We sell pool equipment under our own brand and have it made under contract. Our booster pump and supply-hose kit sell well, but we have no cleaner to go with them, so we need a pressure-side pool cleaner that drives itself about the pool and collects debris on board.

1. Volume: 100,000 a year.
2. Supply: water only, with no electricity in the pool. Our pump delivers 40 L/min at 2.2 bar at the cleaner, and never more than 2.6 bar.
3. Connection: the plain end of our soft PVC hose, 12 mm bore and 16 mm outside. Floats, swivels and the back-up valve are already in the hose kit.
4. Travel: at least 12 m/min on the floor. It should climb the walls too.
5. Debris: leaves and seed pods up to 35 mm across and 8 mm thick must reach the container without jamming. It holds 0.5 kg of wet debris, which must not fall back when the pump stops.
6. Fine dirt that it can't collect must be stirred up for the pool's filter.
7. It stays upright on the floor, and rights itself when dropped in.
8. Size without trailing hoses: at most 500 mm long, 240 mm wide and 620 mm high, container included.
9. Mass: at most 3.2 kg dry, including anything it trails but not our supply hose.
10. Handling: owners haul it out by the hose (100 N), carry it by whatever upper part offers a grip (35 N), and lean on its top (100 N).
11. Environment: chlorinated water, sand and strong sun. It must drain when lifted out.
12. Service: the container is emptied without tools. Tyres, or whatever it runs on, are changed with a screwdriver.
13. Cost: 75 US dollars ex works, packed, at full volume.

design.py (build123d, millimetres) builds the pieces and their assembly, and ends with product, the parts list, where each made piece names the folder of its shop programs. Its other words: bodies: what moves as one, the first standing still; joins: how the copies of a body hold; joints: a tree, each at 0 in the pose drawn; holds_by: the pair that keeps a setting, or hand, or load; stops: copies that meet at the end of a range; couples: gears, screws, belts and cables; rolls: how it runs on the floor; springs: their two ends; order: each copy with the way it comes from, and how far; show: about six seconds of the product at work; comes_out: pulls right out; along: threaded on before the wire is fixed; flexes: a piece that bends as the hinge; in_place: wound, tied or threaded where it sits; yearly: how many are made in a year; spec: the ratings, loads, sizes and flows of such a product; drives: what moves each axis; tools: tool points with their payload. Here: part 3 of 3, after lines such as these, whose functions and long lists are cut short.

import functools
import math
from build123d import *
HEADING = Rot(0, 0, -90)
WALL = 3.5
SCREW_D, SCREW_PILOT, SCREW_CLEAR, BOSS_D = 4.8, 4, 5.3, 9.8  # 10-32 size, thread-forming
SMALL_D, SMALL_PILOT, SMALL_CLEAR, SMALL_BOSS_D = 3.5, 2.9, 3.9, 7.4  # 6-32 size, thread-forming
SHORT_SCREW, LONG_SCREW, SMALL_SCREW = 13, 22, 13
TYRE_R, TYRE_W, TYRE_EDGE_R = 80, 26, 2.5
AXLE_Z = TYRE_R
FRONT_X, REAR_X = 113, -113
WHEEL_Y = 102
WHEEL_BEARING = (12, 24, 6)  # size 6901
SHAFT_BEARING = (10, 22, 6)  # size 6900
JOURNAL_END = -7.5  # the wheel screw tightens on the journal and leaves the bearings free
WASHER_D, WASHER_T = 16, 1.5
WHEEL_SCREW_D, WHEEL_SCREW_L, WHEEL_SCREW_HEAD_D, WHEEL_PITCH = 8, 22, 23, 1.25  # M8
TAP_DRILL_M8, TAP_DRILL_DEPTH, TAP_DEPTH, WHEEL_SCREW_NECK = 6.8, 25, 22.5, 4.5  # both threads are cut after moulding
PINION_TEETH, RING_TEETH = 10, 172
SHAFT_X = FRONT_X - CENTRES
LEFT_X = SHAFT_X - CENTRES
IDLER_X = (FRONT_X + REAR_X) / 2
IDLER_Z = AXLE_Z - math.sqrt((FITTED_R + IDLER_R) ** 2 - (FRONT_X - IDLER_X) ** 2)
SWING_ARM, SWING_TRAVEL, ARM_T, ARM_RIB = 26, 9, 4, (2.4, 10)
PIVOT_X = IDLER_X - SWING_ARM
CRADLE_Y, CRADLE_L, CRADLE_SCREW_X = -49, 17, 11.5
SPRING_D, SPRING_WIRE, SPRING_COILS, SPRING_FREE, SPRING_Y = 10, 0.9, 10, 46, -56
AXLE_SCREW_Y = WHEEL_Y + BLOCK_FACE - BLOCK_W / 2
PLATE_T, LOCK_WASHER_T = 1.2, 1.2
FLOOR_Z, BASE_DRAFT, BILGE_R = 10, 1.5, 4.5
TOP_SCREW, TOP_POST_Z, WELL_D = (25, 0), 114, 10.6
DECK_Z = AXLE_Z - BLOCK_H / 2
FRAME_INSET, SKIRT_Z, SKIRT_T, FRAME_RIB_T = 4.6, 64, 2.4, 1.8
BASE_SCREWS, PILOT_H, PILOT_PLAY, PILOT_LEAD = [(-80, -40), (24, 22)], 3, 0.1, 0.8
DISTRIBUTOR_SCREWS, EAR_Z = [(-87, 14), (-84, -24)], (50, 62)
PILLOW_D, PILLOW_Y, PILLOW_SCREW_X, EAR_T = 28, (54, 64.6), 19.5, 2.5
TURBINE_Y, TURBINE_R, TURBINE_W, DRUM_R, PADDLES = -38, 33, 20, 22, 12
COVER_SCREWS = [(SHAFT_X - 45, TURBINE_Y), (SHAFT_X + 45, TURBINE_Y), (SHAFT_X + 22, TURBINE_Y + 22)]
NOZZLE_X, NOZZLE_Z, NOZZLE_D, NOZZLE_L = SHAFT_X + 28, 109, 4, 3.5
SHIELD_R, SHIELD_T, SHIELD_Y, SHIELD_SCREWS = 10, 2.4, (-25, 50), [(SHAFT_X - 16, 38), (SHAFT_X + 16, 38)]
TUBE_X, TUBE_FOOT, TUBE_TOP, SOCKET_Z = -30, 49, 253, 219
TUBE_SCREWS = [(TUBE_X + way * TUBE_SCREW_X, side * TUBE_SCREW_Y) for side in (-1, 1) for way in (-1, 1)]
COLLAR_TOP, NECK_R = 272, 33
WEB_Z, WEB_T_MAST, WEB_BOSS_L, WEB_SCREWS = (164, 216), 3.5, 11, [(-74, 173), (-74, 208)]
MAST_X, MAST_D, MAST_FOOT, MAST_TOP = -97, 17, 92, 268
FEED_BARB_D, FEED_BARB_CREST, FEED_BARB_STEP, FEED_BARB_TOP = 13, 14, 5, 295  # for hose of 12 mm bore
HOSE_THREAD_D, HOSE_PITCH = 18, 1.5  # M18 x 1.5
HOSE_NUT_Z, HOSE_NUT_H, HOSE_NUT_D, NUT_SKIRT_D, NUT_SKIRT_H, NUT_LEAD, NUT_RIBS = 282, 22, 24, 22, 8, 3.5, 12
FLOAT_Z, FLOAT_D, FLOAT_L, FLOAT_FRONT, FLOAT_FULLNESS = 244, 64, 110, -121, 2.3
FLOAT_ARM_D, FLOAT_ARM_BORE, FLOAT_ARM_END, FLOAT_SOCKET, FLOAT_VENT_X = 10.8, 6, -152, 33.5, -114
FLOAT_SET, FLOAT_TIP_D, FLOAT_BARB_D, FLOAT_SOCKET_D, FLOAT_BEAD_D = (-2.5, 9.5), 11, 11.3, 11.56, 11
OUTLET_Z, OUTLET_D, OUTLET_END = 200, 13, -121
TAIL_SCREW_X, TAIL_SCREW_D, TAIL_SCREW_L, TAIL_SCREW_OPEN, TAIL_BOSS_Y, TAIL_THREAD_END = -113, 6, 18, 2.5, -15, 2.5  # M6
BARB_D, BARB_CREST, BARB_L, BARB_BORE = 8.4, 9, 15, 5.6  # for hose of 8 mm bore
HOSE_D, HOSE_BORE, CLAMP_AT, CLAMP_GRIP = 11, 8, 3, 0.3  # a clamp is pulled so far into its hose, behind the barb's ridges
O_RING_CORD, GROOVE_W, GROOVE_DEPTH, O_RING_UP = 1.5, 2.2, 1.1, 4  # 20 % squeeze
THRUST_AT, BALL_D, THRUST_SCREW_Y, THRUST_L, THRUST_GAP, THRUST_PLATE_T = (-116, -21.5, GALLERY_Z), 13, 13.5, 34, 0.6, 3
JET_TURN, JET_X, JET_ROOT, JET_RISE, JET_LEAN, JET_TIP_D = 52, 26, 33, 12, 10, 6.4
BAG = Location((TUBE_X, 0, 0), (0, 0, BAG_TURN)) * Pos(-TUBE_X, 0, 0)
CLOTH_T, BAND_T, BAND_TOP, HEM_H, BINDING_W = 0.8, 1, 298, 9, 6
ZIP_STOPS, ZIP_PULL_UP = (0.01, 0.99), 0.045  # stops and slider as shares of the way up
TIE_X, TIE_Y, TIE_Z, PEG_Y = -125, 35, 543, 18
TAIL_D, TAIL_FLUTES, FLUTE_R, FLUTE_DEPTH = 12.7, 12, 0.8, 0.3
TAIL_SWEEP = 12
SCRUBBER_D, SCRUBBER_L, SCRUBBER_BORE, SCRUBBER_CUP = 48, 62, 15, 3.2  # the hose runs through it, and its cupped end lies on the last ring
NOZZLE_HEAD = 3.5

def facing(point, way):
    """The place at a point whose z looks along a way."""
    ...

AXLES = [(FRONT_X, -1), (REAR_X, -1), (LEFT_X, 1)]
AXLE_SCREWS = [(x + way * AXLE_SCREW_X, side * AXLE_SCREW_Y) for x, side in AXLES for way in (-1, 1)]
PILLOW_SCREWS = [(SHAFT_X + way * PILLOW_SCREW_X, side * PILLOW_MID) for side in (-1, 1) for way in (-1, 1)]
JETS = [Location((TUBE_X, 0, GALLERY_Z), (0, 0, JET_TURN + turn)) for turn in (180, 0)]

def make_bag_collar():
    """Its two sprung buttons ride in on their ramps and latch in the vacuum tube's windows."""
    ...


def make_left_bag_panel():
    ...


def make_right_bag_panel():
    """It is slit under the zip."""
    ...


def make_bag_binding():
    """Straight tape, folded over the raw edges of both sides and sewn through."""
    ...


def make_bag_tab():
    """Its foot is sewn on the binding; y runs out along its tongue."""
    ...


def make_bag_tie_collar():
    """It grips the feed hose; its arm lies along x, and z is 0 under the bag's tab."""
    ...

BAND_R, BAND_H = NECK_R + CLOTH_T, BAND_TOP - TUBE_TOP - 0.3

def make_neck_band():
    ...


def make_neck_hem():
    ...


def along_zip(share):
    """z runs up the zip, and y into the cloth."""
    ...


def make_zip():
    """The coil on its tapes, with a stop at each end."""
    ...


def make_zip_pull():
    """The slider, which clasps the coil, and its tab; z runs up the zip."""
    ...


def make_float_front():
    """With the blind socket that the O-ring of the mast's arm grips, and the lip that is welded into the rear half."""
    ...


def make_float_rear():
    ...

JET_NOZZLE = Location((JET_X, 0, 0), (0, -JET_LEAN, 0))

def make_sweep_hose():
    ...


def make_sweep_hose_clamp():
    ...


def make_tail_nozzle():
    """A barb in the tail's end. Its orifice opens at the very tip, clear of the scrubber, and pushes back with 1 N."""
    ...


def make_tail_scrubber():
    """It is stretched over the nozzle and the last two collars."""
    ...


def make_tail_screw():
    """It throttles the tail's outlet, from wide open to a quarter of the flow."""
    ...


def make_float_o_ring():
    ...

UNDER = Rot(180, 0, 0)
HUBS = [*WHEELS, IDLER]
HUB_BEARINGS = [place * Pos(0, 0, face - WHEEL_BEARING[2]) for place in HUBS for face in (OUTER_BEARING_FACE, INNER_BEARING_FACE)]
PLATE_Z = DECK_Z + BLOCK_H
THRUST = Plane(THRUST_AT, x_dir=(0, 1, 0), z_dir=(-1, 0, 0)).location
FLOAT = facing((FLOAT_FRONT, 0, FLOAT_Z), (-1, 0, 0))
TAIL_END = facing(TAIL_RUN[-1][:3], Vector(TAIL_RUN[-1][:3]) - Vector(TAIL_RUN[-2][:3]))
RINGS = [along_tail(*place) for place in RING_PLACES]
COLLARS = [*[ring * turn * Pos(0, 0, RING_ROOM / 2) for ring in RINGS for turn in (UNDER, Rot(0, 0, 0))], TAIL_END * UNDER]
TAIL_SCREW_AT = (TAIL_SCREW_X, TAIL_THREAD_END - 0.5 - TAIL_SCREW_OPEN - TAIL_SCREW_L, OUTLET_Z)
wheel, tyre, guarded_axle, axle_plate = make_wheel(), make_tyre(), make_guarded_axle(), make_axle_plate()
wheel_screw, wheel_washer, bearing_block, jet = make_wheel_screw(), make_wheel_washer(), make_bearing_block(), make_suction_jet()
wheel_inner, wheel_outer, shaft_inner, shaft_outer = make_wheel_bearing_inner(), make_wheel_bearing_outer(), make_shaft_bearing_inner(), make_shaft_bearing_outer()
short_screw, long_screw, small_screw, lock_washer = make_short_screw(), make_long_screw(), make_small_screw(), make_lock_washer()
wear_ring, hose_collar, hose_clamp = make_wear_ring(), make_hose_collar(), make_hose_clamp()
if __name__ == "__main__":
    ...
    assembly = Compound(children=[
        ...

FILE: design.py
        *[place * wheel_outer for place in HUB_BEARINGS],  # Wheel bearing outer
        *[place * Pos(0, 0, JOURNAL_END) * wheel_washer for place in HUBS],  # Wheel washer
        *[place * Pos(0, 0, JOURNAL_END + WASHER_T) * Rot(0, 0, 65) * wheel_screw for place in HUBS],  # Wheel screw
        *[Location((x, side * AXLE_SCREW_Y, PLATE_Z)) * axle_plate for x, side in AXLES],  # Axle plate
        *[Location((*spot, PLATE_Z + PLATE_T)) * lock_washer for spot in AXLE_SCREWS],  # Lock washer
        *[Location((*spot, PLATE_Z + PLATE_T + LOCK_WASHER_T)) * long_screw for spot in AXLE_SCREWS],  # Long screw
        *[Location((*spot, EAR_Z[0])) * UNDER * long_screw for spot in DISTRIBUTOR_SCREWS],  # Long screw
        *[Location((*spot, DECK_Z + EAR_T)) * short_screw for spot in TUBE_SCREWS],  # Short screw
        *[Location((*spot, AXLE_Z)) * short_screw for spot in PILLOW_SCREWS],  # Short screw
        *[Location((*spot, DECK_Z + EAR_T)) * short_screw for spot in COVER_SCREWS + SHIELD_SCREWS],  # Short screw

        *[Location((*spot, SKIRT_Z - EAR_T)) * UNDER * short_screw for spot in BASE_SCREWS],  # Short screw
        Location((*TOP_SCREW, TOP_POST_Z + EAR_T)) * short_screw,  # Short screw-16
        *[Location((PIVOT_X + way * CRADLE_SCREW_X, CRADLE_Y, IDLER_Z + EAR_T)) * small_screw for way in (-1, 1)],  # Small screw
        *[THRUST * Pos(way * THRUST_SCREW_Y, 0, THRUST_GAP + THRUST_PLATE_T) * small_screw for way in (-1, 1)],  # Small screw
        *[facing((x, -WEB_T_MAST, z), (0, -1, 0)) * small_screw for x, z in WEB_SCREWS],  # Small screw
        facing(TAIL_SCREW_AT, (0, -1, 0)) * make_tail_screw(),  # Tail screw-1
        facing((FLOAT_ARM_END + O_RING_UP, 0, FLOAT_Z), (1, 0, 0)) * make_float_o_ring(),  # Float O-ring-1
        FLOAT * make_float_front(),  # Float front-1
        FLOAT * make_float_rear(),  # Float rear-1
        Location((TUBE_X, 0, 0)) * make_bag_collar(),  # Bag collar-1
        BAG * make_left_bag_panel(),  # Left bag panel-1
        BAG * make_right_bag_panel(),  # Right bag panel-1
        BAG * make_bag_binding(),  # Bag binding-1
        BAG * Pos(TIE_X, 2 * CLOTH_T, TIE_Z) * make_bag_tab(),  # Bag tab-1
        BAG * Location((TIE_X, TIE_Y, TIE_Z), (0, 0, -90)) * make_bag_tie_collar(),  # Bag tie collar-1
        Location((TUBE_X, 0, BAND_TOP - BAND_H)) * make_neck_band(),  # Neck band-1
        Location((TUBE_X, 0, BAND_TOP - HEM_H)) * make_neck_hem(),  # Neck hem-1
        BAG * make_zip(),  # Zip-1
        BAG * along_zip(ZIP_PULL_UP) * make_zip_pull(),  # Zip pull-1
        Location() * make_sweep_hose(),  # Sweep hose-1
        Plane((OUTLET_END - 5, 0, OUTLET_Z), x_dir=(0, 1, 0), z_dir=(1, 0, 0)).location * make_sweep_hose_clamp(),  # Sweep hose clamp-1
        *[place * wear_ring for place in RINGS],  # Wear ring
        *[place * hose_collar for place in COLLARS],  # Hose collar
        TAIL_END * make_tail_nozzle(),  # Tail nozzle-1
        TAIL_END * Pos(0, 0, NOZZLE_HEAD - 0.5 - SCRUBBER_L) * make_tail_scrubber(),  # Tail scrubber-1
    ])
    assembly.locate(HEADING)


# ================================================================ product
def world(*point):
    """A point or way in the cleaner's own axes, as it stands."""
    return [round(v, 3) for v in (HEADING * Pos(*point)).position]


def copies(name, *numbers):
    return [f"{name}-{n}" for n in numbers]


def made(name, material, finish, **more):
    return {name: {"folder": name.lower().replace(" ", "_"), "material": material, "finish": finish, **more}}


def stainless(name):
    return {"bought": name, "material": "stainless steel 316", "finish": "stainless steel"}


def thread(male, d, pitch, start, end):
    return {"male": male, "d": d, "pitch": pitch, "from": start, "to": end}


def plastic_bearing(size, grams):
    return {"bought": f"ball bearing {size[0]} x {size[1]} x {size[2]}, acetal races, stainless balls", "material": "acetal (POM)", "finish": WHITE, "grams": grams}


def vinyl(name, d):
    return {"bought": name, "material": "soft PVC", "finish": WHITE, "flexible": True, "tube": d}


def put(names, way=(0, 0, 1), travel=30):
    return {"put": [names] if isinstance(names, str) else names, "from": world(*way), "travel": travel}


def hub_steps(k, side):
    """Both bearings go into hub k from their own sides."""
    return [put([f"Wheel bearing {ring}-{2 * k - 1 + inner}" for ring in ("outer", "inner")], (0, -side if inner else side, 0)) for inner in (0, 1)]


def hub_screw_steps(k, side):
    return [put(f"Wheel washer-{k}", (0, side, 0)), put(f"Wheel screw-{k}", (0, side, 0))]


def wheel_steps(k, way):
    """Wheel k is built up on its axle, comes from that way, and is screwed down."""
    side = AXLES[k - 1][1]
    return [{"group": f"wheel {k}", "steps": [put(f"Wheel-{k}"), put(f"Tyre-{k}", (0, side, 0)), *hub_steps(k, side), put(AXLE_NAMES[k - 1], (0, -side, 0)), *hub_screw_steps(k, side)]},
            put(f"@wheel {k}", way, 50), put(f"Axle plate-{k}"), put(copies("Lock washer", 2 * k - 1, 2 * k)), put(copies("Long screw", 2 * k - 1, 2 * k))]


def turning(k, *own):
    return [*own, *copies("Wheel bearing outer", 2 * k - 1, 2 * k)]


def wheel_joint(name, x, y, z=AXLE_Z, on="body"):
    return {"name": name, "type": "hinge", "on": on, "moves": name, "at": world(x, y, z), "axis": world(*LEFT)}


WHITE, BLUE, MESH, ACETAL = "#f2f2f0 plastic", "#10186e plastic", "white fabric", "acetal (POM)"
ZIP = "nylon coil zip no. 4, 22 cm, with self-locking slider"
DOWN, LEFT, RIGHT, BACK = (0, 0, -1), (0, 1, 0), (0, -1, 0), (-1, 0, 0)
TRACK_Y = WHEEL_Y - TYRE_W / 2
AXLE_NAMES = ["Guarded axle-1", "Rear axle-1", "Guarded axle-2"]
AXLE_THREAD = [thread(False, WHEEL_SCREW_D, WHEEL_PITCH, [0, 0, JOURNAL_END], [0, 0, JOURNAL_END - TAP_DEPTH])]
RATIO = PINION_TEETH / RING_TEETH
TAIL_BEADS = [name for k in range(1, len(RINGS) + 1) for name in (f"Hose collar-{2 * k - 1}", f"Wear ring-{k}", f"Hose collar-{2 * k}")] + [f"Hose collar-{len(COLLARS)}"]
OUTLETS = [((NOZZLE_X, TURBINE_Y, NOZZLE_Z - NOZZLE_L + 0.5), 3.5), *[((jet * JET_NOZZLE * Pos(0, 0, JET_RISE - 1)).position, 3) for jet in JETS],
           ((THRUST * Pos(0, 0, THRUST_L - 1)).position, 3.5), ((TAIL_END * Pos(0, 0, NOZZLE_HEAD - 1)).position, 2)]
BAG_LEFT = BAG.y_axis.direction
INNER_HOSES = ["Turbine hose-1", "Rear jet tube-1", "Front jet tube-1"]
SHAFT_Y = {"Short shaft tube-1": RIGHT, "Long shaft tube-1": LEFT}

product = {
    "name": "Pressure-side pool cleaner",
    "yearly": 100000,
    # Under water the cleaner weighs 4.2 N; its pipes are PVC so that it rests on all three wheels.
    "pieces": {
        **made("Frame", "ABS", WHITE),
        **made("Base", "ABS", WHITE),
        **made("Top shell", "PC", BLUE),
        **made("Vacuum tube", "PVC", WHITE),
        **made("Feed mast", "PVC", WHITE, threads=[thread(False, TAIL_SCREW_D, 1, *[[TAIL_SCREW_X - MAST_X, y, OUTLET_Z] for y in (TAIL_BOSS_Y, TAIL_THREAD_END)])]),
        **made("Hose nut", ACETAL, WHITE, threads=[thread(False, HOSE_THREAD_D, HOSE_PITCH, [0, 0, 0], [0, 0, HOSE_NUT_H])]),
        **made("Mast elbow", "PVC", WHITE),
        **made("Water distributor", "PVC", WHITE),
        **made("Jet elbow", "PVC", WHITE),
        **made("Suction jet", "PVC", "grey plastic"),
        **made("Thrust nozzle", ACETAL, WHITE),
        **made("Thrust plate", ACETAL, WHITE),
        **made("Drive shaft", "stainless steel 316", "stainless steel"),
        **made("Turbine", ACETAL, "#3c6ea8 plastic"),
        **made("Short shaft tube", "PVC", "clear"),
        **made("Long shaft tube", "PVC", "clear"),
        **made("Bearing block", ACETAL, "#3c6ea8 plastic"),
        **made("Turbine cover", "ABS", WHITE),
        **made("Turbine elbow", "ABS", WHITE),
        **made("Shaft shield", "ABS", WHITE),
        **made("Wheel", ACETAL, WHITE),
        **made("Tyre", "TPU", WHITE),
        **made("Idler", ACETAL, WHITE),
        **made("Guarded axle", ACETAL, "grey plastic", threads=AXLE_THREAD),
        **made("Rear axle", ACETAL, "grey plastic", threads=AXLE_THREAD),
        **made("Swing axle", ACETAL, "grey plastic", threads=AXLE_THREAD),
        **made("Swing bracket", "ABS", WHITE),
        **made("Swing spring", "stainless steel 316", "stainless steel"),
        **made("Wheel washer", ACETAL, WHITE),
        **made("Wheel screw", ACETAL, WHITE, threads=[thread(True, WHEEL_SCREW_D, WHEEL_PITCH, [0, 0, -WHEEL_SCREW_NECK], [0, 0, -WHEEL_SCREW_L])]),
        **made("Axle plate", "stainless steel 316", "stainless steel"),
        **made("Float front", "HDPE", WHITE),
        **made("Float rear", "HDPE", WHITE),
        **made("Bag collar", ACETAL, WHITE),
        **made("Left bag panel", "fabric", MESH),
        **made("Right bag panel", "fabric", MESH),
        **made("Bag tab", "TPU", WHITE),
        **made("Bag tie collar", ACETAL, WHITE),
        **made("Neck band", "fabric", MESH),
        **made("Neck hem", "fabric", MESH),
        **made("Wear ring", "TPU", "#14245e plastic"),
        **made("Hose collar", "TPU", WHITE),
        **made("Tail nozzle", ACETAL, WHITE),
        **made("Tail scrubber", "foam", "black foam"),
        "Bag binding": {"bought": "woven polyester binding tape, 16 mm", "material": "fabric", "finish": MESH},
        "Zip": {"bought": ZIP, "material": "PA6", "finish": WHITE, "grams": 5},
        "Zip pull": {"bought": ZIP, "material": ACETAL, "finish": WHITE},
        "Feed hose": {"bought": "soft PVC hose 12 x 16", "material": "TPE", "finish": WHITE,
                      "threads": [thread(True, HOSE_THREAD_D, HOSE_PITCH, [MAST_X, 0, HOSE_NUT_Z + 1], [MAST_X, 0, FEED_BARB_TOP])]},
        "Sweep hose": vinyl("fluted soft PVC hose 8 x 12.7", TAIL_D),
        "Turbine hose": vinyl("soft PVC hose 8 x 11", HOSE_D),
        "Rear jet tube": vinyl("soft PVC hose 8 x 11, heat-set to its bends", HOSE_D),
        "Front jet tube": vinyl("soft PVC hose 8 x 11, heat-set to its bends", HOSE_D),
        **{f"{name} O-ring": {"bought": f"ORING {bore}x{O_RING_CORD}", "material": "rubber EPDM", "finish": "black rubber"}
           for name, bore in (("Mast", 14.5), ("Elbow", 11.5), ("Float", 8.5), ("Thrust", 10))},
        "Hose clamp": {"bought": "nylon cable tie 3.6 mm, as hose clamp", "material": "PA6", "finish": WHITE},
        "Sweep hose clamp": {"bought": "snap-grip hose clamp 12 to 13 mm", "material": ACETAL, "finish": WHITE},
        "Wheel bearing inner": plastic_bearing(WHEEL_BEARING, 0.8),
        "Wheel bearing outer": plastic_bearing(WHEEL_BEARING, 3),
        "Shaft bearing inner": plastic_bearing(SHAFT_BEARING, 0.7),
        "Shaft bearing outer": plastic_bearing(SHAFT_BEARING, 2.7),
        "Short screw": stainless(f"TAPPING {SCREW_D}x{SHORT_SCREW}"),
        "Long screw": stainless(f"TAPPING {SCREW_D}x{LONG_SCREW}"),
        "Small screw": stainless(f"TAPPING {SMALL_D}x{SMALL_SCREW}"),
        "Tail screw": {**stainless("knurled thumb screw M6 x 18 with cross recess, locked and sealed by a nylon patch to DIN 267-28"), "threads": [thread(True, TAIL_SCREW_D, 1, [0, 0, 0], [0, 0, -TAIL_SCREW_L])]},
        "Lock washer": stainless("spring lock washer DIN 127 M5"),
    },
    "bodies": {
        "body": ["Frame-1"],
        "turbine": ["Drive shaft-1", "Turbine-1", *SHAFT_Y, *copies("Shaft bearing inner", 1, 2)],
        "front wheel": turning(1, "Wheel-1", "Tyre-1"),
        "rear wheel": turning(2, "Wheel-2", "Tyre-2"),
        "left wheel": turning(3, "Wheel-3", "Tyre-3"),
        "swing axle": ["Swing axle-1", "Wheel washer-4", "Wheel screw-4", *copies("Wheel bearing inner", 7, 8)],
        "idler": turning(4, "Idler-1"),
        "thrust nozzle": ["Thrust nozzle-1"],
        "tail screw": ["Tail screw-1"],
        "hose nut": ["Hose nut-1"],
        "float": ["Float front-1", "Float rear-1"],
        "tail": ["Sweep hose-1", *TAIL_BEADS, "Tail nozzle-1", "Tail scrubber-1"],
    },
    "joins": [
        ["Turbine-1", "Drive shaft-1", "overmould"],
        # solvent cement, each time between like plastics
        ["Turbine elbow-1", "Turbine cover-1", "glue"],
        ["Jet elbow-1", "Water distributor-1", "glue"],
        *[[jet, "Vacuum tube-1", "glue"] for jet in copies("Suction jet", 1, 2)],
        ["Float front-1", "Float rear-1", "weld"],
        # tyres, hoses, collars and the scrubber are stretched on
        ["Feed hose-1", "Feed mast-1", "press"],
        *[[f"Tyre-{k}", f"Wheel-{k}", "press"] for k in (1, 2, 3)],
        *[[f"{side} jet tube-1", end, "press"] for side, ends in (("Rear", ("Water distributor-1", "Suction jet-1")), ("Front", ("Jet elbow-1", "Suction jet-2"))) for end in ends],
        *[["Turbine hose-1", end, "press"] for end in ("Mast elbow-1", "Turbine elbow-1")],
        *[["Sweep hose-1", end, "press"] for end in ("Feed mast-1", "Tail nozzle-1")],
        *[[tie, name, "clamp"] for k, name in enumerate(INNER_HOSES) for tie in copies("Hose clamp", 2 * k + 1, 2 * k + 2)],
        ["Sweep hose clamp-1", "Sweep hose-1", "clamp"],
        *[[f"Hose collar-{k + 1}", "Sweep hose-1", "press"] for k in range(len(COLLARS))],
        *[["Tail scrubber-1", name, "press"] for name in ("Tail nozzle-1", *copies("Hose collar", len(COLLARS) - 1, len(COLLARS)))],
        ["Bag tie collar-1", "Feed hose-1", "press"],
        ["Bag tab-1", "Bag tie collar-1", "snap"],
        ["Bag collar-1", "Vacuum tube-1", "snap"],
        ["Left bag panel-1", "Right bag panel-1", "sew"],  # round their edges, and up the seam between column and pocket
        # the neck is stitched through the collar's thin rim
        *[[panel, other, "sew"] for panel in ("Right bag panel-1", "Left bag panel-1") for other in ("Bag binding-1", "Neck band-1", "Bag collar-1")],
        ["Zip-1", "Right bag panel-1", "sew"],
        ["Bag tab-1", "Bag binding-1", "sew"],
        ["Neck hem-1", "Neck band-1", "sew"],
    ],
    "joints": [
        wheel_joint("turbine", SHAFT_X, 0),
        wheel_joint("front wheel", FRONT_X, -TRACK_Y),
        wheel_joint("rear wheel", REAR_X, -TRACK_Y),
        wheel_joint("left wheel", LEFT_X, TRACK_Y),
        {**wheel_joint("swing axle", PIVOT_X, CRADLE_Y, IDLER_Z), "range": [0, SWING_TRAVEL]},
        wheel_joint("idler", IDLER_X, -TRACK_Y, IDLER_Z, "swing axle"),
        {"name": "thrust nozzle", "type": "ball", "on": "body", "moves": "thrust nozzle", "at": world(*THRUST_AT), "axis": world(*BACK), "range": [-12, 12], "holds_by": ["Thrust plate-1", "Thrust nozzle-1"]},
        {"name": "tail screw", "type": "screw", "on": "body", "moves": "tail screw", "at": world(*TAIL_SCREW_AT), "axis": world(*LEFT), "pitch": 1,
         "range": [-360 * 16, 360 * TAIL_SCREW_OPEN], "comes_out": True},
        # nine turns free the nut, which stays on the hose
        {"name": "hose nut", "type": "screw", "on": "body", "moves": "hose nut", "at": world(MAST_X, 0, HOSE_NUT_Z), "axis": [0, 0, 1], "pitch": HOSE_PITCH, "range": [0, 360 * 9]},
        {"name": "float", "type": "slide", "on": "body", "moves": "float", "at": world(FLOAT_FRONT, 0, FLOAT_Z), "axis": world(*BACK), "range": FLOAT_SET,
         "holds_by": ["Float O-ring-1", "Float front-1"]},
        {"name": "tail", "type": "hinge", "on": "body", "moves": "tail", "at": world(OUTLET_END - BARB_L, 0, OUTLET_Z), "axis": [0, 0, 1], "range": [-TAIL_SWEEP, TAIL_SWEEP],
         "flexes": "Sweep hose-1", "holds_by": "load"},
    ],
    "stops": [{"joint": "swing axle", "at": SWING_TRAVEL, "between": ["Swing axle-1", "Base-1"]}, {"joint": "swing axle", "at": 0, "between": ["Idler-1", "Tyre-1"]},
              *[{"joint": "float", "at": end, "between": ["Float front-1", "Feed mast-1"]} for end in FLOAT_SET]],
    "couples": [
        {"follows": "front wheel", "drive": "turbine", "ratio": RATIO, "between": ["Wheel-1", "Drive shaft-1"]},
        {"follows": "left wheel", "drive": "turbine", "ratio": RATIO, "between": ["Wheel-3", "Drive shaft-1"]},
        {"follows": "idler", "drive": "front wheel", "between": ["Idler-1", "Tyre-1"], "friction": True},
        {"follows": "rear wheel", "drive": "idler", "between": ["Tyre-2", "Idler-1"], "friction": True},
    ],
    "rolls": {"along": world(1, 0, 0), "wheels": [["front wheel", "Tyre-1"], ["rear wheel", "Tyre-2"], ["left wheel", "Tyre-3"]], "driven_by": "front wheel"},
    "springs": [{"copy": "Swing spring-1", "from": ["body", world(IDLER_X, SPRING_Y, FLOOR_Z + WALL)], "to": ["swing axle", world(IDLER_X, SPRING_Y, IDLER_Z - ARM_T / 2)]}],
    # Supply: 40 L/min of water at 2.2 bar, no electrics: turbine 10, suction jets 15.5, thrust jet 10, tail 4.5.
    # The suction jets draw about 120 L/min through the tube and press the tyres on with 3.5 N; the thrust jet pushes with 2.3 N.
    # On a wall the tyres lift the other 1.9 N of its weight, with a friction of 0.55; on the floor they add 1 N against the water's drag.
    # The turbine's 4 mm jet leaves at 13.5 m/s and pushes the paddles with 2.3 N at 28 mm; 516 rpm gives 30 rpm at the wheels.
    # Climbing takes 0.009 N m of that; the rest goes in the meshes, the idler and the paddles' churning, which sets the speed.
    "drives": [{"joint": "turbine", "by": ["Turbine cover-1", "Turbine-1"], "rated": 0.057, "peak": 0.064, "speed": 3096}],
    "tools": [{"on": "Bag collar-1", "at": world(TUBE_X, 0, COLLAR_TOP), "payload_kg": 0.5}],  # a bag of wet debris, estimated
    "order": [
        put("Frame-1"),
        put("Vacuum tube-1", travel=40),
        put(copies("Short screw", 1, 2, 3, 4)),
        put(copies("Suction jet", 1, 2), DOWN),
        {"group": "shaft", "steps": [
            put("Drive shaft-1"), put("Turbine-1", RIGHT, 70),
            *[put(name, way, 130) for name, way in SHAFT_Y.items()],
            *[step for k, way in ((1, RIGHT), (2, LEFT)) for step in (put([f"Shaft bearing inner-{k}", f"Shaft bearing outer-{k}"], way, 40), put(f"Bearing block-{k}", way, 40))]]},
        put("@shaft", travel=60),
        put(copies("Short screw", 5, 6, 7, 8)),
        {"group": "cover", "steps": [put("Turbine cover-1"), put("Turbine elbow-1")]},
        put("@cover", travel=50),
        put(copies("Short screw", 9, 10, 11)),
        {"put": ["Shaft shield-1"], "path": [world(0, 3, 0), world(0, 0, 60)]},
        put(copies("Short screw", 12, 13)),
        {"group": "distributor", "steps": [put("Water distributor-1"), put("Thrust O-ring-1", BACK, 10), put("Jet elbow-1", (1, 0, 0))]},
        put("@distributor", DOWN),
        put(copies("Long screw", 7, 8), DOWN),
        {"group": "elbow", "steps": [put("Mast elbow-1"), put("Elbow O-ring-1", DOWN, 10)]},
        put("@elbow"),
        *[{"put": [name], "in_place": "threaded"} for name in INNER_HOSES],
        {"put": copies("Hose clamp", *range(1, 7)), "in_place": "tied"},
        # each geared axle is pushed against its stop on the frame as its screws are driven
        *wheel_steps(1, RIGHT), *wheel_steps(3, LEFT),
        {"group": "base", "steps": [
            put("Base-1"), put("Swing spring-1", travel=90),
            {"put": ["Swing axle-1"], "path": [world(0, 0, 7.5), world(0, 30, 0), world(0, 0, 60)]},
            put("Swing bracket-1", travel=60), put(copies("Small screw", 1, 2), travel=60),
            {"group": "idler", "steps": [put("Idler-1"), *hub_steps(4, -1)]},
            put("@idler", RIGHT), *hub_screw_steps(4, -1)]},
        put("@base", DOWN, 100),
        put(copies("Short screw", 14, 15), DOWN, 70),
        # the idler now bears on the front tyre; the rear axle is slid forward in its slots until its tyre touches the idler, and is screwed down
        *wheel_steps(2, (0, 0, 1)),
        put("Thrust nozzle-1", BACK, 45),
        put("Thrust plate-1", BACK, 45),
        put(copies("Small screw", 3, 4), BACK, 45),
        put("Top shell-1", travel=170),
        put("Short screw-16", travel=70),
        {"group": "mast", "steps": [put("Feed mast-1"), put("Mast O-ring-1", DOWN, 10), put("Float O-ring-1", BACK, 10)]},
        put("@mast", travel=170),
        put(copies("Small screw", 5, 6), RIGHT),
        put("Tail screw-1", RIGHT),
        put("Feed hose-1"),
        {"put": ["Hose nut-1"], "along": "Feed hose-1"},
        put("Bag tie collar-1"),
        {"group": "float", "steps": [put("Float front-1"), put("Float rear-1", BACK)]},
        put("@float", BACK, 40),
        {"group": "tail", "steps": [
            put("Sweep hose-1"), put("Sweep hose clamp-1", (1, 0, 0), 15), *[{"put": [name], "along": "Sweep hose-1"} for name in TAIL_BEADS],
            put("Tail nozzle-1", TAIL_END.z_axis.direction), put("Tail scrubber-1", TAIL_END.z_axis.direction, 75)]},
        put("@tail", BACK, 20),
        {"group": "bag", "steps": [
            put("Bag collar-1"), put("Left bag panel-1", BAG_LEFT, 50), put("Right bag panel-1", -BAG_LEFT, 50),
            *[{"put": [name], "in_place": "wound"} for name in ("Bag binding-1", "Neck band-1", "Neck hem-1")], put(["Zip-1", "Zip pull-1"], -BAG_LEFT), put("Bag tab-1", BAG_LEFT)]},
        put("@bag", travel=80),
    ],
    "show": [{"move": {"turbine": (k + 1) * 180 / RATIO, "tail": TAIL_SWEEP * way}, "seconds": 1, "steady": True} for k, way in enumerate((1, -1, 1, -1, 1, 0))],
    "spec": {"grams": 2800, "loads": [
        {"in": "Feed mast-1", "bar": 2.6},
        {"on": "Hose nut-1", "newtons": 100, "way": [0, 0, 1]},  # hauled out by its hose, full of water
        {"on": "Float front-1", "newtons": 35, "way": [0, 0, 1], "at": world(FLOAT_FRONT - FLOAT_L / 2, 0, FLOAT_Z)},  # carried by its float
        {"on": "Top shell-1", "newtons": 100}], "flows": [
        *[{"of": "water", "bar": 2.2, "in": world(MAST_X, 0, FEED_BARB_TOP - 2), "out": world(*mouth), "bore": bore} for mouth, bore in OUTLETS],
        {"of": "water", "bar": 0.02, "in": world(TUBE_X, 0, FLOOR_Z + 1), "out": world(TUBE_X, 0, COLLAR_TOP - 2), "bore": 40}]},
}
